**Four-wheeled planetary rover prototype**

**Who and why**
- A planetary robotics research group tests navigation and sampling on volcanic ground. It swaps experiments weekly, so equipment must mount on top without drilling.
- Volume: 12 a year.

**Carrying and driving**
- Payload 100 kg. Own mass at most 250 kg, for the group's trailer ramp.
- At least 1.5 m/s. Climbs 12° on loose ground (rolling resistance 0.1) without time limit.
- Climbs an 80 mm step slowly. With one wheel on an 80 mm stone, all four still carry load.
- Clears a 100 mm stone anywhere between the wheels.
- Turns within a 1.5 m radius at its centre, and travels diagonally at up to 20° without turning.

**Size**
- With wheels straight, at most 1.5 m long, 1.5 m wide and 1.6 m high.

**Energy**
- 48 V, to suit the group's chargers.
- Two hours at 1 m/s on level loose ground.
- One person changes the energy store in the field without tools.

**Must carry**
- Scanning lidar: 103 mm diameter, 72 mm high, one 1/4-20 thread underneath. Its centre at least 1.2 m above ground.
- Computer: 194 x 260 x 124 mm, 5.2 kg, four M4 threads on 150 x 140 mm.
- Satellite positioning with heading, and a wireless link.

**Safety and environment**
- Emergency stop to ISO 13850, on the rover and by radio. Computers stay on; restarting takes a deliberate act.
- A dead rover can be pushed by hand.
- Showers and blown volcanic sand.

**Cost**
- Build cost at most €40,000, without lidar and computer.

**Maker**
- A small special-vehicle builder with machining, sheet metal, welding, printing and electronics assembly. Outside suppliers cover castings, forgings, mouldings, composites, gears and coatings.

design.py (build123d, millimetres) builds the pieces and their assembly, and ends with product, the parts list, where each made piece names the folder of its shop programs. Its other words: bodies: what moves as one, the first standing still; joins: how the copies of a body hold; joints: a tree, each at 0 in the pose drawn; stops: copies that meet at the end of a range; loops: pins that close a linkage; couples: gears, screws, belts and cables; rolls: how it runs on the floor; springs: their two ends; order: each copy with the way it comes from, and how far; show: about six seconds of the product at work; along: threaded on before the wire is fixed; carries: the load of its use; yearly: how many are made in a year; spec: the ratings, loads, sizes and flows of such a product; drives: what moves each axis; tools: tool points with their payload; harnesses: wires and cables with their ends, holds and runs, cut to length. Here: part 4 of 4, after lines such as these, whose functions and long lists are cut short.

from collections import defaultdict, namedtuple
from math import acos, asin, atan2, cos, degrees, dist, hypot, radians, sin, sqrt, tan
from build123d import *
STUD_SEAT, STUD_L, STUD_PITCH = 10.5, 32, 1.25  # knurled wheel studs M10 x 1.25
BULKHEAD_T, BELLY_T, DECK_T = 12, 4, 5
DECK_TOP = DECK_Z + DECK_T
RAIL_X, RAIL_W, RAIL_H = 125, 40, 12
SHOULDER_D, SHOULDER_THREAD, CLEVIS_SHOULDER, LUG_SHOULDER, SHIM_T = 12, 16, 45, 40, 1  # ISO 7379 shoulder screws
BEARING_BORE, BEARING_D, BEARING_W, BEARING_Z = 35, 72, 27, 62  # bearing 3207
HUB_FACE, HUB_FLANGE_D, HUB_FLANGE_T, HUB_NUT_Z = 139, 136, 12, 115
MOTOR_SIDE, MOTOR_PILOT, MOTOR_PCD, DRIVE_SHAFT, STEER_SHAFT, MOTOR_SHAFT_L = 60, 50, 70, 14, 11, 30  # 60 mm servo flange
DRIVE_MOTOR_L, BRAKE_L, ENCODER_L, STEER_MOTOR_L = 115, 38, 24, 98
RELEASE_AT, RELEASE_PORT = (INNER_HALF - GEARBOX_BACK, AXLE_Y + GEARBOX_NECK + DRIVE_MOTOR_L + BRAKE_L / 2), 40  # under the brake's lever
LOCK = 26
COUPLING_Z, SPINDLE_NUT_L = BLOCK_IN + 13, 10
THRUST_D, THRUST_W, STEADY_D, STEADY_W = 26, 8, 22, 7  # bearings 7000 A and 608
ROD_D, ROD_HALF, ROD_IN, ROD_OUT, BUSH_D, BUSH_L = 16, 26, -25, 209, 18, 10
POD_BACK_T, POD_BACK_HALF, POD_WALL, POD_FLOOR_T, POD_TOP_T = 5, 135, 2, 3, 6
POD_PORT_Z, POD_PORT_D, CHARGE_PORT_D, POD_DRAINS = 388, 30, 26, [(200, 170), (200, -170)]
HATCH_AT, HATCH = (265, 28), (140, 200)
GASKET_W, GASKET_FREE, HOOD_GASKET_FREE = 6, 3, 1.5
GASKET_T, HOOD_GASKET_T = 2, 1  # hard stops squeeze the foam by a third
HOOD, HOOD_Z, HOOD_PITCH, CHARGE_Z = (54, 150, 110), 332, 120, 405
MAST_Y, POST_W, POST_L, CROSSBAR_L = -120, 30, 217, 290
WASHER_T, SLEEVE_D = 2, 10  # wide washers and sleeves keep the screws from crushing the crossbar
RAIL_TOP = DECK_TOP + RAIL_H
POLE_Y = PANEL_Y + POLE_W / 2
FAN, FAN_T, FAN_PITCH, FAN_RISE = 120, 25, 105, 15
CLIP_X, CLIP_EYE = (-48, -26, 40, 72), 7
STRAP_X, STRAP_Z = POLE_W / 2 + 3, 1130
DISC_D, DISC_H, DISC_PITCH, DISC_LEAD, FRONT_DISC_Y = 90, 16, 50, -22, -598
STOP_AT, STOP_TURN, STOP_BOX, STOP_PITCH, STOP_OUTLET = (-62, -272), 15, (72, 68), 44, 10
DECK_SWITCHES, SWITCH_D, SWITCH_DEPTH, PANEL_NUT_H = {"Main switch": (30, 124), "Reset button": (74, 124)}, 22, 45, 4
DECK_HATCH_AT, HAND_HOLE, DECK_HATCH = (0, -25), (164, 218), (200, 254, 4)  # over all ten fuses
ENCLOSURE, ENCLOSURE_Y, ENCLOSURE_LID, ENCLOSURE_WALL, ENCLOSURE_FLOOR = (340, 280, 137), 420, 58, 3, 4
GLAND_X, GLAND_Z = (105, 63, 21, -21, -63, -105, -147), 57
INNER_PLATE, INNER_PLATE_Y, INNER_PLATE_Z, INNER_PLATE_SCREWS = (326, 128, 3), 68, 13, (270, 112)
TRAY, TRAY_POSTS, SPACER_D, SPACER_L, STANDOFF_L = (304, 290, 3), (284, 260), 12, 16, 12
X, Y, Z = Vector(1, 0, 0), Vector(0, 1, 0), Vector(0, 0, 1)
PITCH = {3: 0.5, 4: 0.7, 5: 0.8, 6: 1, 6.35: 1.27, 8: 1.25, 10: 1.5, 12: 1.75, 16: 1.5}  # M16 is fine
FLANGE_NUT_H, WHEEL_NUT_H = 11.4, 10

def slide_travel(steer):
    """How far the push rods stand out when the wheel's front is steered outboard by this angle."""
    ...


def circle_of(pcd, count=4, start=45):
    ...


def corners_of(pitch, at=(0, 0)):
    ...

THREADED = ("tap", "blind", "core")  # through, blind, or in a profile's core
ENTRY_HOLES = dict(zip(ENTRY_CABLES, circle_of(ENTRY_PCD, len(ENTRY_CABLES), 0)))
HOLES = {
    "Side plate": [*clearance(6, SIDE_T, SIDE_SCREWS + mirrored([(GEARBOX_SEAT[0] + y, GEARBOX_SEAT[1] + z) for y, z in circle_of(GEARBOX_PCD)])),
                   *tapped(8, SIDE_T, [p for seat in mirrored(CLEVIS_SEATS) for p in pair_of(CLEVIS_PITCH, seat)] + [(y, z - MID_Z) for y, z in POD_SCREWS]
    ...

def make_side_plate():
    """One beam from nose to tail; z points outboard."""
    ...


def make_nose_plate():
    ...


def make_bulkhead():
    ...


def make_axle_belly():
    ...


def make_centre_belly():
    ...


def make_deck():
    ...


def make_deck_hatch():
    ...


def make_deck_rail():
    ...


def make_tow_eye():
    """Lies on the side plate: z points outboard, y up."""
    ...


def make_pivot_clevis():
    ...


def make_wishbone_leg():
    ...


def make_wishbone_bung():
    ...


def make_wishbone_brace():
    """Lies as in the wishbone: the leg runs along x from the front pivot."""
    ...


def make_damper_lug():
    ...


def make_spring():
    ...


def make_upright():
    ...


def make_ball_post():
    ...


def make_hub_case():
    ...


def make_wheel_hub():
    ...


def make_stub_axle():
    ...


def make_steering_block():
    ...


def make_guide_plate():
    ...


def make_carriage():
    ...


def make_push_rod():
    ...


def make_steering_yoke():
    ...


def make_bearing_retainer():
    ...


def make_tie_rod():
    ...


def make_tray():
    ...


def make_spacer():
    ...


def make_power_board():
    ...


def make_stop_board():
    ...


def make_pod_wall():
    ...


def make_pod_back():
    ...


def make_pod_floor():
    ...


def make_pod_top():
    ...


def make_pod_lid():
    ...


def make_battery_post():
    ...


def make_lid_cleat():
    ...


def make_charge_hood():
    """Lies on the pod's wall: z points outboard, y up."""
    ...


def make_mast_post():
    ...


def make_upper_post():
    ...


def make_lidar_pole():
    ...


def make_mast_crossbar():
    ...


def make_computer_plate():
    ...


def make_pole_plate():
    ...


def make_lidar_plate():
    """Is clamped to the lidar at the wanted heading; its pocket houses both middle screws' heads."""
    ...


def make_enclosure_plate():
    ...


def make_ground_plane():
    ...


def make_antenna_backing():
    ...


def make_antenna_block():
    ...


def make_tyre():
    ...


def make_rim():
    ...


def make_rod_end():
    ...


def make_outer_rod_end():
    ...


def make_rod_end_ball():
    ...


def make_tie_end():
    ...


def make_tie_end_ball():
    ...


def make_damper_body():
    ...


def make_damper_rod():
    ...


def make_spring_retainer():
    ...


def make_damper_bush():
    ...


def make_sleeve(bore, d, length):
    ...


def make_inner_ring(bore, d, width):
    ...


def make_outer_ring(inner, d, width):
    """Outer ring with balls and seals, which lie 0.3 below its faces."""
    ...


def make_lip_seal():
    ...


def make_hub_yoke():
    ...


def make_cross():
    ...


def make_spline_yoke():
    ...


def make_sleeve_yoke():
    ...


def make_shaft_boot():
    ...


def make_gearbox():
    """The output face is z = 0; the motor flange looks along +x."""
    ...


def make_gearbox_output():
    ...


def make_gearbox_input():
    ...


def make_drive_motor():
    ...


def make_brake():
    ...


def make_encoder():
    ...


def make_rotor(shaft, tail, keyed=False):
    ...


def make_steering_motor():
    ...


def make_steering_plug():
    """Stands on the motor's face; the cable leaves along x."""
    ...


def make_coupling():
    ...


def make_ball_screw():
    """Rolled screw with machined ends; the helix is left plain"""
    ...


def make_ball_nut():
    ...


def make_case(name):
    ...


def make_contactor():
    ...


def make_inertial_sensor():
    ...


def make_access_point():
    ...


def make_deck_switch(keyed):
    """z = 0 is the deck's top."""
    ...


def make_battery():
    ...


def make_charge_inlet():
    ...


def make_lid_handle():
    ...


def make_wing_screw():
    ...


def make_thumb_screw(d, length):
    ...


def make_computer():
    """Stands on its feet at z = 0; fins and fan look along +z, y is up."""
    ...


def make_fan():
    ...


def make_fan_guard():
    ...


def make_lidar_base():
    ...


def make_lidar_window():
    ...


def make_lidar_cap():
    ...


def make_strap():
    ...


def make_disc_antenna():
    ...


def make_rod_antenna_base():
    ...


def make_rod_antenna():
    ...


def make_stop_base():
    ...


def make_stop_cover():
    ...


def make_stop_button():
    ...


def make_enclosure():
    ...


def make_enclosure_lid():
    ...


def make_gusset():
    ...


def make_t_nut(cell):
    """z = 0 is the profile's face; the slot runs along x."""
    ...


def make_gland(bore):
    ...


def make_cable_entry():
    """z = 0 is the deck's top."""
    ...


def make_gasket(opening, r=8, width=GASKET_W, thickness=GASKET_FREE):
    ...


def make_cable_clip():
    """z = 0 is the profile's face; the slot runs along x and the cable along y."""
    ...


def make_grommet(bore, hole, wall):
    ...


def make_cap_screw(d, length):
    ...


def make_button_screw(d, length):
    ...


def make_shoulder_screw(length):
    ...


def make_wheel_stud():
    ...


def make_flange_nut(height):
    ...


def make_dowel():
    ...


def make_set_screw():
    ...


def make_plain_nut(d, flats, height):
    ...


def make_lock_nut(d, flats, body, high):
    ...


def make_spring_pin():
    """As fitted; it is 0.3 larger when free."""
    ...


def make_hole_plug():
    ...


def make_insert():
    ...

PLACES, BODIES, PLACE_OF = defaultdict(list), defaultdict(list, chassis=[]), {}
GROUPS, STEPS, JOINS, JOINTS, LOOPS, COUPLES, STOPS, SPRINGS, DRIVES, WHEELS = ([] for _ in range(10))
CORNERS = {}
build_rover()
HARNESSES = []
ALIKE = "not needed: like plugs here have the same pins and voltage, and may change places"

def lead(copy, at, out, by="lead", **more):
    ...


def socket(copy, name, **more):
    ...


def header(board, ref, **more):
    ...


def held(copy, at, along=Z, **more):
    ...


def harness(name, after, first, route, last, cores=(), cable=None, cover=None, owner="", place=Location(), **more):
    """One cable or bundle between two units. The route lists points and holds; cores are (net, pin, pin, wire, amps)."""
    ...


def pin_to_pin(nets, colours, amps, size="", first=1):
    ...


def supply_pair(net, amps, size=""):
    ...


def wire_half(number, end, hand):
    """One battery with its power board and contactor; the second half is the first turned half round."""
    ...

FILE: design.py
def wire_deck():
    on_tray, closed, mast_up, boxed = "Safety relay-1", "Steering plug-4", "@lidar", "@enclosure"

    def through_deck(name):
        return held("Cable entry-1", (*ENTRY_HOLES[name], -1), after="@deck")

    def gland(copy):
        return held(copy, (0, 0, 12), after=boxed)

    def into_box(k):
        return [(GLAND_X[k - 1], 215, RAIL_TOP + GLAND_Z), gland(f"Cable gland-{k}")]

    def taped(at, along, d):
        return {"by": "tape", "on": "Deck-1", "at": [*at, DECK_TOP + d / 2], "along": list(along)}

    def clip(k):
        return held(f"Cable clip-{k}", (0, 0, CLIP_EYE), Y, after=mast_up)

    def from_computer_top(k):
        return [*[(CLIP_X[k - 1], y, z) for y, z in ((-205, 956), (-160, 950), (-110, 870))], clip(k)]

    harness("logic supply", on_tray, socket("Logic converter-1", "out"), [(-68, 16, 296)], header("Stop board-1", "J1"),
            pin_to_pin("VIN GND", "red black", 4.7, "AWG18 silicone"))
    harness("controller bus", on_tray, header("Stop board-1", "J6"), [(66, -20, 290)], socket("Vehicle controller-1", "bus"),
            pin_to_pin("+24V GND CAN_H CAN_L READY STATE", "red black yellow green blue white", 0.5, "AWG22"), cover="twisted")
    harness("safety relay", on_tray, header("Stop board-1", "J7"), [(-60, -18, 325), (-112, -48, 385)], socket("Safety relay-1", "terminals"),
            [*pin_to_pin("READY GND TEST_A RUN_A TEST_B RUN_B RESET STATE", "blue black brown grey white pink green yellow", 0.1, "AWG22"),
             *pin_to_pin("+24V STO +24V COILS", "red orange red violet", 0.4, "AWG22", first=9),
             *pin_to_pin("BRAKE_FEED BRAKES", "red white", 3.2, "AWG20", first=13)], cover="braid")
    harness("stop button", closed, lead("Stop cover-1", (-STOP_BOX[0] / 2 - STOP_OUTLET, 0, 34), -X, after="@deck"),
            [(-143, -268, 464), (-138, -232, 508), (-146, -165, 545), (-146, -80, 545), (-70, 80, 490), through_deck("stop button"), (-22, 80, 372), (-2, 20, 330)],
            header("Stop board-1", "J2"), pin_to_pin("TEST_A TEST_B STOP_A STOP_B", "brown white black blue", 0.05), ("4x0.5 red cable", 6.5))
    harness("radio stop", closed, socket("Radio stop-1", "loop", after=boxed, fitted_in_place=True),
            [*into_box(6)[::-1], (-38, 146, 475), through_deck("radio stop"), (0, 95, 350), (14, 20, 320)], header("Stop board-1", "J3"),
            pin_to_pin("+24V STOP_A STOP_B GND RUN_A RUN_B", "brown black blue white grey pink", 0.1), ("6x0.34 white cable", 6))
    harness("reset button", closed, lead("Reset button-1", (0, 0, -SWITCH_DEPTH), -Z, after="@deck"), [(72, 95, 335), (52, 40, 320)], header("Stop board-1", "J8"),
            pin_to_pin("BOTH_OPEN RESET", "grey green", 0.05, "AWG22"), cover="twisted")
    harness("vehicle network", closed, socket("Computer-1", "vehicle", after=mast_up),
            [*from_computer_top(1), (-38, -40, 580), (-20, 100, 500), through_deck("vehicle network"), (15, 85, 372), (72, 40, 335)],
            socket("Vehicle controller-1", "net"), cable=("green Cat6", 5))

    slack_loop = [(-60, 100, 510), (-200, 40, 540), (-290, -50, 532), (-285, -100, 530), (-186, -80, 538), (-107, -40, 534), (-36, 20, 528), (-26, 140, 520)]
    for number, hand, above in ((1, "left", [(-2, 148, 480)]), (2, "right", slack_loop)):
        side = 3 - 2 * number
        below = [(side * x, y, z) for x, y, z in ((240, -12, 425), (200, -9, 396), (168, -7, POD_PORT_Z), (110, 15, 392), (50, 95, 372))]
        harness(f"{hand} payload feed", closed, socket(f"Battery-{number}", "payload", keyed=ALIKE),
                [*below, through_deck(f"{hand} payload feed"), *above, *into_box(number + 2)],
                socket("Payload converter-1", hand, after=boxed, fitted_in_place=True, keyed=ALIKE), supply_pair(f"PAYLOAD{number}", 4), ("2x1 red cable", 6.5))
        port = [(side * x, y, z) for x, y, z in ((120, 25, 402), (168, 1, POD_PORT_Z + 8), (235, 30, 415))]
        harness(f"{hand} remote", closed, lead("Main switch-1", (side * 5, 0, -SWITCH_DEPTH), -Z, after="@deck"), [(30 + side * 25, 95, 345), *port],
                socket(f"Battery-{number}", "remote", keyed=ALIKE), pin_to_pin(f"WAKE{number} ON{number}", "white blue", 0.01, "AWG22"), cover="sleeve")
    harness("computer supply", boxed, socket("Computer-1", "supply"), [(-72, -175, 575), (-69, 0, 548), (-60, 120, 530), *into_box(5)],
            socket("Payload converter-1", "computer", fitted_in_place=True), supply_pair("COMPUTER", 5), ("2x1 red cable", 6.5))
    harness("computer network", boxed, socket("Computer-1", "switch"), [*from_computer_top(4), (70, -20, 540), (63, 100, 470), *into_box(2)],
            socket("Network switch-1", "computer", fitted_in_place=True), cable=("green Cat6", 5.5))
    harness("radio network", boxed, socket("Access point-1", "net"), [(190, 215, 470), (184, 190, 520), (135, 185, 540), (105, 205, 502), gland("Cable gland-1")],
            socket("Network switch-1", "radio", fitted_in_place=True), cable=("black Cat6", 5.5))
    harness("rod antenna", boxed, socket("Access point-1", "aerial"), [(198, 520, 455)], lead("Rod antenna base-1", (0, 0, 0), -Z), cable=("black coax", 2.8))
    harness("switch supply", "@radio plate", socket("Payload converter-1", "switch"), [(34, 473, 545)], socket("Network switch-1", "supply"),
            supply_pair("SWITCH", 2.5, "AWG20"))
    harness("receiver network", "@radio plate", socket("Network switch-1", "receiver"), [(45, 513, 575), (-110, 513, 575)], socket("Positioning receiver-1", "net"),
            cable=("green Cat6", 5))
    harness("front antenna", boxed, lead("Disc antenna-1", (0, DISC_LEAD, 0), -Z),
            [(4, -622, 350), (19, -625, 332), (46, -625, 366), (70, -622, 415), (62, -580, 426), taped((50, -480), Y, 3), taped((50, -180), Y, 3),
             (70, -110, 434), (100, -20, 434), (100, 135, 428), (10, 175, 426), (-110, 180, 455), gland("Coax gland-1")],
            socket("Positioning receiver-1", "front", fitted_in_place=True), cable=("black coax", 2.8))
    harness("rear antenna", "@rear antenna", lead("Disc antenna-2", (0, DISC_LEAD, 0), -Z), [held("Lid grommet-1", (0, 0, 1.5)), (-50, 442, 585), (-135, 460, 570)],
            socket("Positioning receiver-1", "rear", fitted_in_place=True), cable=("black coax", 2.8))

    harness("fan", mast_up, lead("Fan-1", (20, FAN / 2, 6), Y), [(20, -280, 900), (20, -262, 930)], socket("Computer-1", "fan"), supply_pair("FAN", 0.25, "AWG26"),
            cover="sleeve")
    harness("inertial sensor", mast_up, socket("Inertial sensor-1", "usb"), [(62, -310, 432), (40, -250, 430), (25, -170, 440), (22, -190, 540)],
            socket("Computer-1", "imu"), cable=("black USB cable", 3.5))
    harness("lidar network", mast_up, socket("Computer-1", "lidar"), [*from_computer_top(2), (-26, 10, 540), (-29, 35, 475)], socket("Lidar interface-1", "net"),
            cable=("green Cat6", 5))
    turns = []
    for k, d in enumerate((54, 62, 74)):
        y = POLE_Y + 9 * k - 14
        turns += [{"by": "Strap-1", "at": [STRAP_X, y, STRAP_Z], "along": [0, 0, -1]},
                  *[(STRAP_X + d / 2 + x, y + 4, STRAP_Z + z * 1.2) for x, z in circle_of(d, 6, 180)[1:]]]
    harness("lidar", mast_up, lead("Lidar base-1", (0, -59, 9), -Y),
            [(4, -208, 1280), (18, -165, 1210), *turns, {"by": "Strap-1", "at": [STRAP_X, POLE_Y + 13, STRAP_Z], "along": [0, 0, -1]},
             (44, -100, 930), clip(3), (10, 20, 545), (-4, 50, 475)], socket("Lidar interface-1", "lidar"), cable=("black Cat6 sensor cable", 5.7))
    harness("service lead", mast_up, socket("Computer-1", "spare"),
            [(80, -155, 585), {"tie": "Mast post-1", "at": [RAIL_X - POST_W / 2 - 3, MAST_Y, 530], "along": [0, 0, 1]}, (100, -160, 455), (100, -245, 436),
             taped((70, -274), -X, 5), (40, -245, 440), (60, -210, 462), (95, -205, 495), (122, -235, 490), (106, -258, 452), taped((72, -300), Y, 5),
             (98, -340, 438), (150, -329, 440)], {"by": "open", "at": [200, -290, 428], "out": [-0.8, -0.6, 0]}, cable=("white Cat6", 5))


wire_half(1, "front", "left")
wire_half(2, "rear", "right")
wire_deck()

# ---------------------------------------------------------------- parts list

ALU, STRONG_ALU, SHEET_ALU, PROFILE_ALU = "aluminium 6061-T6", "aluminium 7075-T6", "aluminium 5052-H32", "aluminium 6063-T6"
STEEL, TEMPERED = "structural steel S355", "alloy steel 42CrMo4"  # the latter is bought quenched and tempered
BLACK, BRIGHT, POWDER, PALE = "#26262a anodised", "aluminium", "#232426 paint", "#c9ccd0 plastic"
WHEEL = "quad wheel 9 x 8, 4 x 110, with mounted tyre 20 x 11-9"
ROD_END, TIE_END = [f"heat-treated wide-angle rod end M{d}, bore {d}, with spacers" for d in (12, 10)]
OUTER_ROD_END = "heat-treated wide-angle rod end with oversize shank M16 x 1.5, bore 12, with spacers"
DAMPER = "coil-over damper 210 x 45 with buffer"
WHEEL_BEARING = "double-row angular contact ball bearing 3207-2RS, C3"
THRUST_BEARING = "sealed angular contact ball bearing 7000 A, 10 x 26 x 8, for pairing face to face"
STEADY_BEARING = "sealed deep-groove ball bearing 608-2RS, 8 x 22 x 7"
CARDAN = "telescopic cardan shaft, 300 N m, 30 degrees, splined bores ISO 14 6 x 21 x 25, with boot"
GEARBOX = "right-angle planetary gearbox, size 80, 40:1, 110 N m, peak 176 N m, splined output"
DRIVE_MOTOR = "brushless servo motor 48 V 600 W 3000 rpm with 3.2 N m spring brake, latching hand release and encoder"
STEERING_MOTOR = "brushless servo motor 48 V 200 W 3000 rpm with 1.3 N m spring brake and absolute encoder"
BALL_SCREW = "stainless ball screw 14 x 2 with machined ends and flanged nut, wipers at both ends"
LIDAR = "16-channel spinning lidar 12 V 8 W"
ROD_ANTENNA = "omnidirectional rod antenna"
STOP_STATION = "emergency stop station, two break contacts"
RADIO_BOX = "polycarbonate enclosure 340 x 280 x 195 with latched lid, drilled to order"
FOAM_TAPE = "self-adhesive closed-cell foam tape 6 x 3"

MADE = {  # material, finish
    "Side plate": (ALU, BLACK),
    "Nose plate": (ALU, BRIGHT),
    "Bulkhead": (ALU, BRIGHT),
    "Axle belly": (ALU, BLACK),
    "Centre belly": (ALU, BLACK),
    "Deck": (ALU, BLACK),
    "Deck rail": (PROFILE_ALU, BLACK),
    "Tow eye": (STEEL, "zinc steel"),
    "Pivot clevis": (STRONG_ALU, BLACK),
    "Wishbone leg": (STEEL, POWDER),
    "Wishbone brace": (STEEL, POWDER),
    "Wishbone bung": (STEEL, POWDER),
    "Damper lug": (STEEL, POWDER),
    "Spring": ("spring steel", POWDER),
    "Upright": (STRONG_ALU, BRIGHT),
    "Ball post": (TEMPERED, "zinc steel"),
    "Hub case": (ALU, BLACK),
    "Wheel hub": ("steel C45", "zinc steel"),
    "Stub axle": (TEMPERED, "zinc steel"),
    "Steering block": (ALU, BRIGHT),
    "Guide plate": (ALU, BRIGHT),
    "Carriage": (STRONG_ALU, BLACK),
    "Push rod": (TEMPERED, "chrome"),
    "Steering yoke": (STRONG_ALU, BLACK),
    "Bearing retainer": (ALU, BRIGHT),
    "Tie rod": (STRONG_ALU, BLACK),
    "Tray": (SHEET_ALU, BRIGHT),
    "Spacer": (ALU, BRIGHT),
    "Power board": ("FR4", "green plastic"),
    "Stop board": ("FR4", "green plastic"),
    "Pod wall": (SHEET_ALU, POWDER),
    "Pod back": (SHEET_ALU, POWDER),
    "Pod floor": (SHEET_ALU, POWDER),
    "Pod top": (SHEET_ALU, POWDER),
    "Pod lid": (SHEET_ALU, POWDER),
    "Battery post": (ALU, BRIGHT),
    "Lid cleat": (ALU, BLACK),
    "Charge hood": ("ASA", "black plastic"),
    "Mast post": (PROFILE_ALU, BRIGHT),
    "Mast crossbar": (PROFILE_ALU, BRIGHT),
    "Upper post": (PROFILE_ALU, BRIGHT),
    "Lidar pole": (PROFILE_ALU, BRIGHT),
    "Computer plate": (SHEET_ALU, BLACK),
    "Pole plate": (ALU, BRIGHT),
    "Lidar plate": (ALU, BRIGHT),
    "Deck hatch": (SHEET_ALU, BLACK),
    "Antenna backing": (ALU, BRIGHT),
    "Enclosure plate": (SHEET_ALU, BRIGHT),
    "Ground plane": (SHEET_ALU, BLACK),
    "Antenna block": (ALU, BRIGHT),
}
BOUGHT = {  # name, finish, material, grams
    "Tyre": (WHEEL, "#35373a rubber", "rubber NR", 8200),
    "Rim": (WHEEL, POWDER, "aluminium", 2200),
    "Rod end": (ROD_END, "zinc steel", "steel", 85),
    "Rod end ball": (ROD_END, "steel", "steel", 55),
    "Outer rod end": (OUTER_ROD_END, "zinc steel", "steel", 118),
    "Outer rod end ball": (OUTER_ROD_END, "steel", "steel", 55),
    "Pivot screw": ("shoulder screw ISO 7379, shoulder 12 x 45, class 12.9, zinc flake coated", "zinc steel", "steel", 64),
    "Damper screw": ("shoulder screw ISO 7379, shoulder 12 x 40, class 12.9, zinc flake coated", "zinc steel", "steel", 60),
    "Pivot nut": ("all-metal flange lock nut DIN 6927 M10", "zinc steel", "steel", 12),
    "Shim ring": ("shim washer DIN 988, 12 x 18 x 1", "steel", "steel", 1),
    "Wheel stud": ("knurled wheel stud, thread 10 x 1.25, 32 long, class 10.9", "zinc steel", "steel", 26),
    "Wheel nut": ("flanged wheel nut DIN 6923, thread 10 x 1.25", "zinc steel", "steel", 11),
    "Tie end": (TIE_END, "zinc steel", "steel", 48),
    "Tie end ball": (TIE_END, "steel", "steel", 36),
    "Damper body": (DAMPER, BLACK, "aluminium", 260),
    "Damper rod": (DAMPER, "steel", "steel", 170),
    "Spring retainer": (DAMPER, BLACK, "aluminium", 17),
    "Damper bush": ("damper mounting bush 12 x 18 x 14", BRIGHT, "aluminium", 8),
    "Wheel bearing outer": (WHEEL_BEARING, "steel", "steel", 310),
    "Wheel bearing inner": (WHEEL_BEARING, "steel", "steel", 130),
    "Lip seal": ("radial shaft seal DIN 3760 45 x 62 x 7", "black rubber", "rubber NBR", 14),
    "Hub yoke": (CARDAN, "zinc steel", "steel", 290),
    "Cross": (CARDAN, "steel", "steel", 150),
    "Spline yoke": (CARDAN, "zinc steel", "steel", 520),
    "Sleeve yoke": (CARDAN, "zinc steel", "steel", 700),
    "Shaft boot": (CARDAN, "black rubber", "rubber CR", 18),
    "Boot clamp": (CARDAN, "stainless steel", "steel", 3),
    "Gearbox": (GEARBOX, BLACK, "steel", 3900),
    "Gearbox output": (GEARBOX, "steel", "steel", 850),
    "Gearbox input": (GEARBOX, "steel", "steel", 220),
    "Drive motor": (DRIVE_MOTOR, POWDER, "aluminium", 900),
    "Drive rotor": (DRIVE_MOTOR, "steel", "steel", 380),
    "Brake": (DRIVE_MOTOR, "steel", "steel", 560),
    "Encoder": (DRIVE_MOTOR, "black plastic", "PBT-GF30", 90),
    "Steering motor": (STEERING_MOTOR, POWDER, "aluminium", 900),
    "Steering rotor": (STEERING_MOTOR, "steel", "steel", 300),
    "Steering plug": ("M17 hybrid plug, angled, 9 pins", "nickel", "zinc", 70),
    "Coupling": ("bellows clamp coupling 25 x 32, bores 11 and 8, 4.5 N m", BRIGHT, "aluminium", 35),
    "Thrust bearing outer": (THRUST_BEARING, "steel", "steel", 14),
    "Thrust bearing inner": (THRUST_BEARING, "steel", "steel", 6),
    "Steady bearing outer": (STEADY_BEARING, "steel", "steel", 9),
    "Steady bearing inner": (STEADY_BEARING, "steel", "steel", 3),
    "Spindle nut": ("self-locking spindle nut, thread 10 x 1", "steel", "steel", 11),
    "Spring pin": ("heavy coiled pin ISO 8748, 5 x 40", "steel", "steel", 4),
    "Hole plug": ("ribbed blanking plug for an 8 mm hole", "black plastic", "LDPE", 1),
    "Ball screw": (BALL_SCREW, "steel", "steel", 165),
    "Ball nut": (BALL_SCREW, "steel", "steel", 60),
    "Rod bush": ("wrapped PTFE-lined plain bush 16 x 18 x 10", "bronze", "phosphor bronze", 4),
    "Battery": ("lithium battery pack 48 V 21 Ah, 50 A, with protection board, thermistors, remote on input, 60 A and 10 A fuses", "dark blue plastic", "ABS", 7800),
    "Battery screw": ("flat knurled thumb screw DIN 653 M6 x 16", "stainless steel", "steel", 21),
    "Lid screw": ("flat knurled thumb screw DIN 653 M5 x 12", "blackened steel", "steel", 12),
    "Charge inlet": ("snap-in charging inlet 60 V 10 A with flap", "grey plastic", "PA6", 60),
    "Lid handle": ("bridge handle, 84 mm centres", BRIGHT, "aluminium", 55),
    "Wing screw": ("wing screw M5 x 12", "stainless steel", "steel", 24),
    "Corner controller": ("two-channel brushless servo controller 48 V, 20 A, peak 40 A, with CAN, 24 V logic, two torque-off inputs and two brake outputs on their own supply",
                          BLACK, "aluminium", 750),
    "Vehicle controller": ("vehicle controller 24 V 10 W with CAN, Ethernet and watchdog output", BRIGHT, "aluminium", 380),
    "Logic converter": ("DC/DC converter 48 V to 24 V 200 W, two diode-coupled inputs", BRIGHT, "aluminium", 420),
    "Contactor": ("sealed DC contactor 100 A with mirror contact, coil 24 V 4 W", "black plastic", "ABS", 380),
    "Safety relay": ("two-channel safety relay 24 V 2 W with cross-fault detection, monitored reset and three force-guided 6 A outputs, on a screw foot",
                     "yellow plastic", "PC", 190),
    "Brake chopper": ("brake chopper 57 V 12 A with 5 ohm resistor and thermal cut-out, in a potted case", BRIGHT, "aluminium", 850),
    "Main switch": ("sealed two-pole key switch for a 22 mm hole, with leads", "stainless steel", "steel", 70),
    "Reset button": ("sealed push button for a 22 mm hole, one make contact, with leads", "stainless steel", "steel", 45),
    "Panel nut": ("panel nut, thread 22 x 1", "nickel", "brass", 7),
    "Inertial sensor": ("inertial measurement unit, USB", BLACK, "aluminium", 75),
    "Lidar interface": ("lidar interface box with PoE+ splitter, 12 V out", "black plastic", "ABS", 180),
    "Network switch": ("Ethernet switch with PoE, 24 V 60 W", "dark grey paint", "aluminium", 420),
    "Payload converter": ("DC/DC converter 48 V to 24 V 300 W, two diode-coupled inputs, fused outputs", BRIGHT, "aluminium", 850),
    "Radio stop": ("radio stop receiver 24 V, two safety contacts", "yellow plastic", "ABS", 220),
    "Positioning receiver": ("two-antenna satellite positioning receiver, powered over Ethernet", BLACK, "aluminium", 240),
    "Access point": ("outdoor wireless access point, powered over Ethernet", "white plastic", "ABS", 330),
    "Computer": ("finned industrial computer 24 V 120 W with IEEE 802.3at PoE+ ports", "#54494b paint", "aluminium", 5200),
    "Fan": ("fan 120 x 120 x 25, 12 V 3 W", "black plastic", "PBT-GF30", 150),
    "Fan guard": ("wire fan guard 120", "chrome", "steel", 40),
    "Lidar base": (LIDAR, BRIGHT, "aluminium", 330),
    "Lidar window": (LIDAR, "#10241e plastic", "PC", 370),
    "Lidar cap": (LIDAR, BRIGHT, "aluminium", 130),
    "Lidar screw": ("button head screw 1/4-20 x 7/16", "stainless steel", "steel", 4),
    "Strap": ("hook-and-loop cable strap 20 mm", "black fabric", "fabric", 5),
    "Disc antenna": ("satellite positioning antenna, 90 mm disc", "white plastic", "ASA", 170),
    "Rod antenna base": (ROD_ANTENNA, BRIGHT, "aluminium", 220),
    "Rod antenna": (ROD_ANTENNA, PALE, "ASA", 260),
    "Stop base": (STOP_STATION, "black plastic", "PC", 60),
    "Stop cover": (STOP_STATION, "#f0c020 plastic", "PC", 110),
    "Stop button": (STOP_STATION, "#d03020 plastic", "PC", 30),
    "Enclosure": (RADIO_BOX, PALE, "PC", 1250),
    "Enclosure lid": (RADIO_BOX, PALE, "PC", 700),
    "Gusset": ("angle bracket 70 x 70 for 30 series profile", BRIGHT, "aluminium", 80),
    "T-nut 20": ("T-slot nut M4, 20 series", "zinc steel", "steel", 3),
    "T-nut 30": ("T-slot nut M6, 30 series", "zinc steel", "steel", 8),
    "T-nut 40": ("T-slot nut M6, 40 series", "zinc steel", "steel", 14),
    "Coax gland": ("cable gland with reducing insert, thread 16 x 1.5", "black plastic", "PA6", 6),
    "Wide washer": ("wide washer ISO 7093, 8.4 x 24 x 2", "zinc steel", "steel", 6),
    "T-nut rail": ("T-slot nut M6, heavy, for an 8 mm slot", "zinc steel", "steel", 10),
    "Gland nut": ("gland lock nut, thread 16 x 1.5", "black plastic", "PA6", 2),
    "Sealing washer M4": ("bonded sealing washer 4.5 x 9 x 1", "zinc steel", "steel", 0.4),
    "Sealing washer M6": ("bonded sealing washer 6.7 x 11 x 1", "zinc steel", "steel", 0.4),
    "Cable entry": ("split snap-in cable entry for a 40 mm hole, five gripping inserts", "black plastic", "PA6", 20),
    "Lid gasket": (f"{FOAM_TAPE}, 690 long", "black rubber", "foam", 2),
    "Hatch gasket": (f"{FOAM_TAPE}, 770 long", "black rubber", "foam", 2),
    "Hood gasket": ("self-adhesive closed-cell foam tape 4 x 1.5", "black rubber", "foam", 0.5),
    "Gasket stop": ("distance washer 5.3 x 10 x 2", "stainless steel", "steel", 1),
    "Belly plug": ("closed grommet for a 40 mm hole in 4 mm plate", "black rubber", "rubber EPDM", 12),
    "Wall grommet": ("cable grommet 20 x 26 x 2", "black rubber", "rubber EPDM", 2),
    "Crush sleeve": ("hardened steel distance sleeve 8.2 x 10 x 30", "zinc steel", "steel", 6),
    "Cable clip": ("snap-in cable clip for an 8 mm slot", "black plastic", "PA6", 2),
    "Nose grommet": ("sealing grommet for a 7.4 mm cable, hole 12, wall 12", "black rubber", "rubber EPDM", 2),
    "Port grommet": ("cable grommet 24 x 30 x 5", "black rubber", "rubber EPDM", 3),
    "Lid grommet": ("sealing grommet for a 2.8 mm cable, hole 12, wall 3", "black rubber", "rubber EPDM", 1),
}
STANDARD = {
    "Jam nut M10": "ISO4035 M10",
    "Jam nut M12": "ISO4035 M12",
    "Jam nut M16": "ISO4035 M16x1.5",
    "Lock nut M16": "ISO10511 M16x1.5",
    "Axle washer": "ISO7089 M16",
    "Dowel": "ISO2338 5x16",
    "Set screw": "ISO4026 M6x8",
    "Standoff": "STANDOFF M4x12",
    "Insert": "INSERT M4x8",
    "Cable gland": "GLAND M16",
    **{name: f"{standard} {name.split()[-1]}" for head, standard in (("Cap screw", "ISO4762"), ("Button screw", "ISO7380")) for name in PLACES if name.startswith(head)},
}


def thread(male, d, start, end, pitch=None):
    return {"male": male, "d": d, "pitch": pitch or PITCH[d], "from": list(start), "to": list(end)}


THREADS = defaultdict(list, {
    "Rod end": [thread(True, 12, (54, 0, 0), (20, 0, 0))],
    "Outer rod end": [thread(True, 16, (58, 0, 0), (20, 0, 0))],
    "Pivot screw": [thread(True, 10, (0, 0, -CLEVIS_SHOULDER - SHOULDER_THREAD), (0, 0, -CLEVIS_SHOULDER))],
    "Damper screw": [thread(True, 10, (0, 0, -LUG_SHOULDER - SHOULDER_THREAD), (0, 0, -LUG_SHOULDER))],
    "Pivot nut": [thread(False, 10, (0, 0, 0), (0, 0, FLANGE_NUT_H))],
    "Wheel stud": [thread(True, 10, (0, 0, -STUD_L), (0, 0, -HUB_FLANGE_T), STUD_PITCH)],
    "Wheel nut": [thread(False, 10, (0, 0, 0), (0, 0, WHEEL_NUT_H), STUD_PITCH)],
    "Tie end": [thread(True, 10, (48, 0, 0), (18, 0, 0))],
    "Stub axle": [thread(True, 16, (0, 0, HUB_NUT_Z + 26), (0, 0, HUB_NUT_Z))],
    "Ball screw": [thread(True, 10, (0, 0, -8), (0, 0, 5), 1)],
    "Coax gland": [thread(True, 16, (0, 0, 0), (0, 0, -8), 1.5)],
    "Wing screw": [thread(True, 5, (0, 0, 0), (0, 0, -12))],
    "Lid screw": [thread(True, 5, (0, 0, 0), (0, 0, -12))],
    "Battery screw": [thread(True, 6, (0, 0, 0), (0, 0, -16))],
    **{name: [thread(True, SWITCH_D, (0, 0, 0), (0, 0, -14), 1)] for name in DECK_SWITCHES},
    "Panel nut": [thread(False, SWITCH_D, (0, 0, 0), (0, 0, PANEL_NUT_H), 1)],
    "Lidar screw": [thread(True, 6.35, (0, 0, 0), (0, 0, -11.1))],
    "Spindle nut": [thread(False, 10, (0, 0, 0), (0, 0, SPINDLE_NUT_L), 1)],
    "Gland nut": [thread(False, 16, (0, 0, 0), (0, 0, 5), 1.5)],
    "Enclosure": [thread(False, 4, (*at, INNER_PLATE_Z), (*at, INNER_PLATE_Z - 10.5)) for at in corners_of(INNER_PLATE_SCREWS, (0, INNER_PLATE_Y))],
})
for piece_name, piece_holes in HOLES.items():
    THREADS[piece_name] += [thread(False, h.d, h.at, h.at + h.along * h.depth) for h in piece_holes if h.kind in THREADED]

PIECES = {
    **{name: {"folder": name.lower().replace(" ", "_"), "material": material, "finish": finish, "threads": THREADS[name]} for name, (material, finish) in MADE.items()},
    **{name: {"bought": sold_as, "finish": finish, "material": material, "grams": grams, "threads": THREADS[name]} for name, (sold_as, finish, material, grams) in BOUGHT.items()},
    **{name: {"bought": sold_as} for name, sold_as in STANDARD.items()},
}
PIECES["Cable gland"]["finish"] = "black plastic"


def copies(name, piece):
    return [place * piece for place in PLACES[name]]


def pose(rolled=0, front=0, rear=0, twist=0):
    """Wheels turned by an angle, both axles steered (to the left if positive), and one diagonal lifted."""
    axes = {}
    for name, corner in CORNERS.items():
        axes[corner["wheel"]] = rolled
        axes[corner["steering"]] = round(slide_travel(corner.side * (front if "front" in name else rear)), 1)
        axes[corner["suspension"]] = twist if corner.side > 0 else 0
    return axes


if __name__ == "__main__":
    assembly = Compound(children=[
        *copies("Side plate", make_side_plate()),  # Side plate
        *copies("Nose plate", make_nose_plate()),  # Nose plate
        *copies("Bulkhead", make_bulkhead()),  # Bulkhead
        *copies("Axle belly", make_axle_belly()),  # Axle belly
        *copies("Centre belly", make_centre_belly()),  # Centre belly
        *copies("Deck", make_deck()),  # Deck
        *copies("Deck rail", make_deck_rail()),  # Deck rail
        *copies("Tow eye", make_tow_eye()),  # Tow eye
        *copies("Pivot clevis", make_pivot_clevis()),  # Pivot clevis
        *copies("Wishbone leg", make_wishbone_leg()),  # Wishbone leg
        *copies("Wishbone brace", make_wishbone_brace()),  # Wishbone brace
        *copies("Wishbone bung", make_wishbone_bung()),  # Wishbone bung
        *copies("Damper lug", make_damper_lug()),  # Damper lug
        *copies("Spring", make_spring()),  # Spring
        *copies("Upright", make_upright()),  # Upright
        *copies("Ball post", make_ball_post()),  # Ball post
        *copies("Hub case", make_hub_case()),  # Hub case
        *copies("Wheel hub", make_wheel_hub()),  # Wheel hub
        *copies("Stub axle", make_stub_axle()),  # Stub axle
        *copies("Steering block", make_steering_block()),  # Steering block
        *copies("Guide plate", make_guide_plate()),  # Guide plate
        *copies("Carriage", make_carriage()),  # Carriage
        *copies("Push rod", make_push_rod()),  # Push rod
        *copies("Steering yoke", make_steering_yoke()),  # Steering yoke
        *copies("Bearing retainer", make_bearing_retainer()),  # Bearing retainer
        *copies("Tie rod", make_tie_rod()),  # Tie rod
        *copies("Tray", make_tray()),  # Tray
        *copies("Spacer", make_spacer()),  # Spacer
        *copies("Power board", make_power_board()),  # Power board
        *copies("Stop board", make_stop_board()),  # Stop board
        *copies("Pod wall", make_pod_wall()),  # Pod wall
        *copies("Pod back", make_pod_back()),  # Pod back
        *copies("Pod floor", make_pod_floor()),  # Pod floor
        *copies("Pod top", make_pod_top()),  # Pod top
        *copies("Pod lid", make_pod_lid()),  # Pod lid
        *copies("Battery post", make_battery_post()),  # Battery post
        *copies("Lid cleat", make_lid_cleat()),  # Lid cleat
        *copies("Charge hood", make_charge_hood()),  # Charge hood
        *copies("Mast post", make_mast_post()),  # Mast post
        *copies("Mast crossbar", make_mast_crossbar()),  # Mast crossbar
        *copies("Upper post", make_upper_post()),  # Upper post
        *copies("Lidar pole", make_lidar_pole()),  # Lidar pole
        *copies("Computer plate", make_computer_plate()),  # Computer plate
        *copies("Pole plate", make_pole_plate()),  # Pole plate
        *copies("Lidar plate", make_lidar_plate()),  # Lidar plate
        *copies("Deck hatch", make_deck_hatch()),  # Deck hatch
        *copies("Antenna backing", make_antenna_backing()),  # Antenna backing
        *copies("Enclosure plate", make_enclosure_plate()),  # Enclosure plate
        *copies("Ground plane", make_ground_plane()),  # Ground plane
        *copies("Antenna block", make_antenna_block()),  # Antenna block
        *copies("Tyre", make_tyre()),  # Tyre
        *copies("Rim", make_rim()),  # Rim
        *copies("Rod end", make_rod_end()),  # Rod end
        *copies("Rod end ball", make_rod_end_ball()),  # Rod end ball
        *copies("Outer rod end", make_outer_rod_end()),  # Outer rod end
        *copies("Outer rod end ball", make_rod_end_ball()),  # Outer rod end ball
        *copies("Pivot screw", make_shoulder_screw(CLEVIS_SHOULDER)),  # Pivot screw
        *copies("Damper screw", make_shoulder_screw(LUG_SHOULDER)),  # Damper screw
        *copies("Pivot nut", make_flange_nut(FLANGE_NUT_H)),  # Pivot nut
        *copies("Shim ring", make_sleeve(SHOULDER_D + 0.1, 18, SHIM_T)),  # Shim ring
        *copies("Wheel stud", make_wheel_stud()),  # Wheel stud
        *copies("Wheel nut", make_flange_nut(WHEEL_NUT_H)),  # Wheel nut
        *copies("Tie end", make_tie_end()),  # Tie end
        *copies("Tie end ball", make_tie_end_ball()),  # Tie end ball
        *copies("Damper body", make_damper_body()),  # Damper body
        *copies("Damper rod", make_damper_rod()),  # Damper rod
        *copies("Spring retainer", make_spring_retainer()),  # Spring retainer
        *copies("Damper bush", make_damper_bush()),  # Damper bush
        *copies("Wheel bearing outer", make_outer_ring(46, BEARING_D, BEARING_W)),  # Wheel bearing outer
        *copies("Wheel bearing inner", make_inner_ring(BEARING_BORE, 46, BEARING_W)),  # Wheel bearing inner
        *copies("Lip seal", make_lip_seal()),  # Lip seal
        *copies("Hub yoke", make_hub_yoke()),  # Hub yoke
        *copies("Cross", make_cross()),  # Cross
        *copies("Spline yoke", make_spline_yoke()),  # Spline yoke
        *copies("Sleeve yoke", make_sleeve_yoke()),  # Sleeve yoke
        *copies("Shaft boot", make_shaft_boot()),  # Shaft boot
        *copies("Boot clamp", make_sleeve(36, 37.6, 4)),  # Boot clamp
        *copies("Gearbox", make_gearbox()),  # Gearbox
        *copies("Gearbox output", make_gearbox_output()),  # Gearbox output
        *copies("Gearbox input", make_gearbox_input()),  # Gearbox input
        *copies("Drive motor", make_drive_motor()),  # Drive motor
        *copies("Drive rotor", make_rotor(DRIVE_SHAFT, DRIVE_MOTOR_L + BRAKE_L + 16, keyed=True)),  # Drive rotor
        *copies("Brake", make_brake()),  # Brake
        *copies("Encoder", make_encoder()),  # Encoder
        *copies("Steering motor", make_steering_motor()),  # Steering motor
        *copies("Steering rotor", make_rotor(STEER_SHAFT, STEER_MOTOR_L - 8)),  # Steering rotor
        *copies("Steering plug", make_steering_plug()),  # Steering plug
        *copies("Coupling", make_coupling()),  # Coupling
        *copies("Thrust bearing outer", make_outer_ring(15.1, THRUST_D, THRUST_W)),  # Thrust bearing outer
        *copies("Thrust bearing inner", make_inner_ring(10, 15.1, THRUST_W)),  # Thrust bearing inner
        *copies("Spindle nut", make_plain_nut(10, 16, SPINDLE_NUT_L)),  # Spindle nut
        *copies("Spring pin", make_spring_pin()),  # Spring pin
        *copies("Hole plug", make_hole_plug()),  # Hole plug
        *copies("Ball screw", make_ball_screw()),  # Ball screw
        *copies("Ball nut", make_ball_nut()),  # Ball nut
        *copies("Rod bush", make_sleeve(ROD_D + 0.02, BUSH_D, BUSH_L)),  # Rod bush
        *copies("Battery", make_battery()),  # Battery
        *copies("Battery screw", make_thumb_screw(6, 16)),  # Battery screw
        *copies("Lid screw", make_thumb_screw(5, 12)),  # Lid screw
        *copies("Charge inlet", make_charge_inlet()),  # Charge inlet
        *copies("Lid handle", make_lid_handle()),  # Lid handle
        *copies("Wing screw", make_wing_screw()),  # Wing screw
        *copies("Corner controller", make_case("Corner controller")),  # Corner controller
        *copies("Vehicle controller", make_case("Vehicle controller")),  # Vehicle controller
        *copies("Logic converter", make_case("Logic converter")),  # Logic converter
        *copies("Contactor", make_contactor()),  # Contactor
        *copies("Safety relay", make_case("Safety relay")),  # Safety relay
        *copies("Brake chopper", make_case("Brake chopper")),  # Brake chopper
        *copies("Main switch", make_deck_switch(keyed=True)),  # Main switch
        *copies("Reset button", make_deck_switch(keyed=False)),  # Reset button
        *copies("Panel nut", make_plain_nut(SWITCH_D, 26, PANEL_NUT_H)),  # Panel nut
        *copies("Inertial sensor", make_inertial_sensor()),  # Inertial sensor
        *copies("Lidar interface", make_case("Lidar interface")),  # Lidar interface
        *copies("Network switch", make_case("Network switch")),  # Network switch
        *copies("Payload converter", make_case("Payload converter")),  # Payload converter
        *copies("Radio stop", make_case("Radio stop")),  # Radio stop
        *copies("Positioning receiver", make_case("Positioning receiver")),  # Positioning receiver
        *copies("Access point", make_access_point()),  # Access point
        *copies("Computer", make_computer()),  # Computer
        *copies("Fan", make_fan()),  # Fan
        *copies("Fan guard", make_fan_guard()),  # Fan guard
        *copies("Lidar base", make_lidar_base()),  # Lidar base
        *copies("Lidar window", make_lidar_window()),  # Lidar window
        *copies("Lidar cap", make_lidar_cap()),  # Lidar cap
        *copies("Lidar screw", make_button_screw(6.35, 11.1)),  # Lidar screw
        *copies("Strap", make_strap()),  # Strap
        *copies("Disc antenna", make_disc_antenna()),  # Disc antenna
        *copies("Rod antenna base", make_rod_antenna_base()),  # Rod antenna base
        *copies("Rod antenna", make_rod_antenna()),  # Rod antenna
        *copies("Stop base", make_stop_base()),  # Stop base
        *copies("Stop cover", make_stop_cover()),  # Stop cover
        *copies("Stop button", make_stop_button()),  # Stop button
        *copies("Enclosure", make_enclosure()),  # Enclosure
        *copies("Enclosure lid", make_enclosure_lid()),  # Enclosure lid
        *copies("Gusset", make_gusset()),  # Gusset
        *copies("T-nut 20", make_t_nut(20)),  # T-nut 20
        *copies("T-nut 30", make_t_nut(30)),  # T-nut 30
        *copies("T-nut 40", make_t_nut(40)),  # T-nut 40
        *copies("Coax gland", make_gland(3)),  # Coax gland
        *copies("Wide washer", make_sleeve(8.4, 24, WASHER_T)),  # Wide washer
        *copies("T-nut rail", make_t_nut("rail")),  # T-nut rail
        *copies("Gland nut", make_plain_nut(16, 22, 5)),  # Gland nut
        *copies("Sealing washer M4", make_sleeve(4.5, 9, 1)),  # Sealing washer M4
        *copies("Sealing washer M6", make_sleeve(6.7, 11, 1)),  # Sealing washer M6
        *copies("Cable entry", make_cable_entry()),  # Cable entry
        *copies("Lid gasket", make_gasket(HATCH)),  # Lid gasket
        *copies("Hatch gasket", make_gasket(HAND_HOLE)),  # Hatch gasket
        *copies("Hood gasket", make_gasket((HOOD[1] - 8, HOOD[2] - 8), 4, 4, HOOD_GASKET_FREE)),  # Hood gasket
        *copies("Gasket stop", make_sleeve(5.3, 10, GASKET_T)),  # Gasket stop
        *copies("Belly plug", make_grommet(0, RELEASE_PORT, BELLY_T)),  # Belly plug
        *copies("Wall grommet", make_grommet(20, CHARGE_PORT_D, POD_WALL)),  # Wall grommet
        *copies("Crush sleeve", make_sleeve(8.2, SLEEVE_D, POST_W)),  # Crush sleeve
        *copies("Cable clip", make_cable_clip()),  # Cable clip
        *copies("Nose grommet", make_grommet(7.4, 12, BULKHEAD_T)),  # Nose grommet
        *copies("Port grommet", make_grommet(24, POD_PORT_D, POD_BACK_T)),  # Port grommet
        *copies("Lid grommet", make_grommet(2.8, 12, ENCLOSURE_WALL)),  # Lid grommet
        *copies("Steady bearing outer", make_outer_ring(12.5, STEADY_D, STEADY_W)),  # Steady bearing outer
        *copies("Steady bearing inner", make_inner_ring(8, 12.5, STEADY_W)),  # Steady bearing inner
        *copies("Jam nut M10", make_plain_nut(10, 16, 5)),  # Jam nut M10
        *copies("Jam nut M12", make_plain_nut(12, 18, 6)),  # Jam nut M12
        *copies("Jam nut M16", make_plain_nut(16, 24, 8)),  # Jam nut M16
        *copies("Lock nut M16", make_lock_nut(16, 24, 14.8, 19.6)),  # Lock nut M16
        *copies("Axle washer", make_sleeve(17, 30, 3)),  # Axle washer
        *copies("Dowel", make_dowel()),  # Dowel
        *copies("Set screw", make_set_screw()),  # Set screw
        *copies("Standoff", make_sleeve(4, 7.1, STANDOFF_L)),  # Standoff
        *copies("Insert", make_insert()),  # Insert
        *copies("Cable gland", make_gland(6.7)),  # Cable gland
        *copies("Button screw M4x8", make_button_screw(4, 8)),  # Button screw M4x8
        *copies("Button screw M4x10", make_button_screw(4, 10)),  # Button screw M4x10
        *copies("Button screw M4x12", make_button_screw(4, 12)),  # Button screw M4x12
        *copies("Button screw M4x35", make_button_screw(4, 35)),  # Button screw M4x35
        *copies("Button screw M5x16", make_button_screw(5, 16)),  # Button screw M5x16
        *copies("Button screw M6x12", make_button_screw(6, 12)),  # Button screw M6x12
        *copies("Button screw M6x16", make_button_screw(6, 16)),  # Button screw M6x16
        *copies("Button screw M6x25", make_button_screw(6, 25)),  # Button screw M6x25
        *copies("Button screw M8x16", make_button_screw(8, 16)),  # Button screw M8x16
        *copies("Button screw M8x20", make_button_screw(8, 20)),  # Button screw M8x20
        *copies("Cap screw M5x16", make_cap_screw(5, 16)),  # Cap screw M5x16
        *copies("Cap screw M5x35", make_cap_screw(5, 35)),  # Cap screw M5x35
        *copies("Cap screw M6x25", make_cap_screw(6, 25)),  # Cap screw M6x25
        *copies("Cap screw M8x20", make_cap_screw(8, 20)),  # Cap screw M8x20
        *copies("Cap screw M8x25", make_cap_screw(8, 25)),  # Cap screw M8x25
        *copies("Cap screw M8x35", make_cap_screw(8, 35)),  # Cap screw M8x35
        *copies("Cap screw M8x50", make_cap_screw(8, 50)),  # Cap screw M8x50
        *copies("Cap screw M10x45", make_cap_screw(10, 45)),  # Cap screw M10x45
        *copies("Cap screw M12x60", make_cap_screw(12, 60)),  # Cap screw M12x60
    ])

product = {
    "name": "Four-wheeled planetary rover base",
    "yearly": 12,
    "pieces": PIECES,
    "bodies": BODIES,
    "joins": JOINS,
    "joints": JOINTS,
    "loops": LOOPS,
    "couples": COUPLES,
    "stops": STOPS,
    "springs": SPRINGS,
    "drives": DRIVES,
    "rolls": {"along": [0, -1, 0], "wheels": WHEELS, "driven_by": "front left wheel"},
    "tools": [{"on": "Deck-1", "at": [0, 0, RAIL_TOP], "payload_kg": 100}],
    "carries": [{"on": ["Deck rail-1", "Deck rail-2"], "newtons": 1000}],
    "harnesses": HARNESSES,
    "order": GROUPS + STEPS,
    "show": [
        {"move": pose(120), "seconds": 1.2},
        {"move": pose(200, LOCK, -LOCK), "seconds": 1.2},
        {"move": pose(280, -LOCK, -LOCK), "seconds": 1.4},
        {"move": pose(320), "seconds": 0.8},
        {"move": pose(160, twist=11), "seconds": 1},
        {"move": pose(), "seconds": 1},
    ],
    "spec": {"grams": 200000, "volts": 48},
}
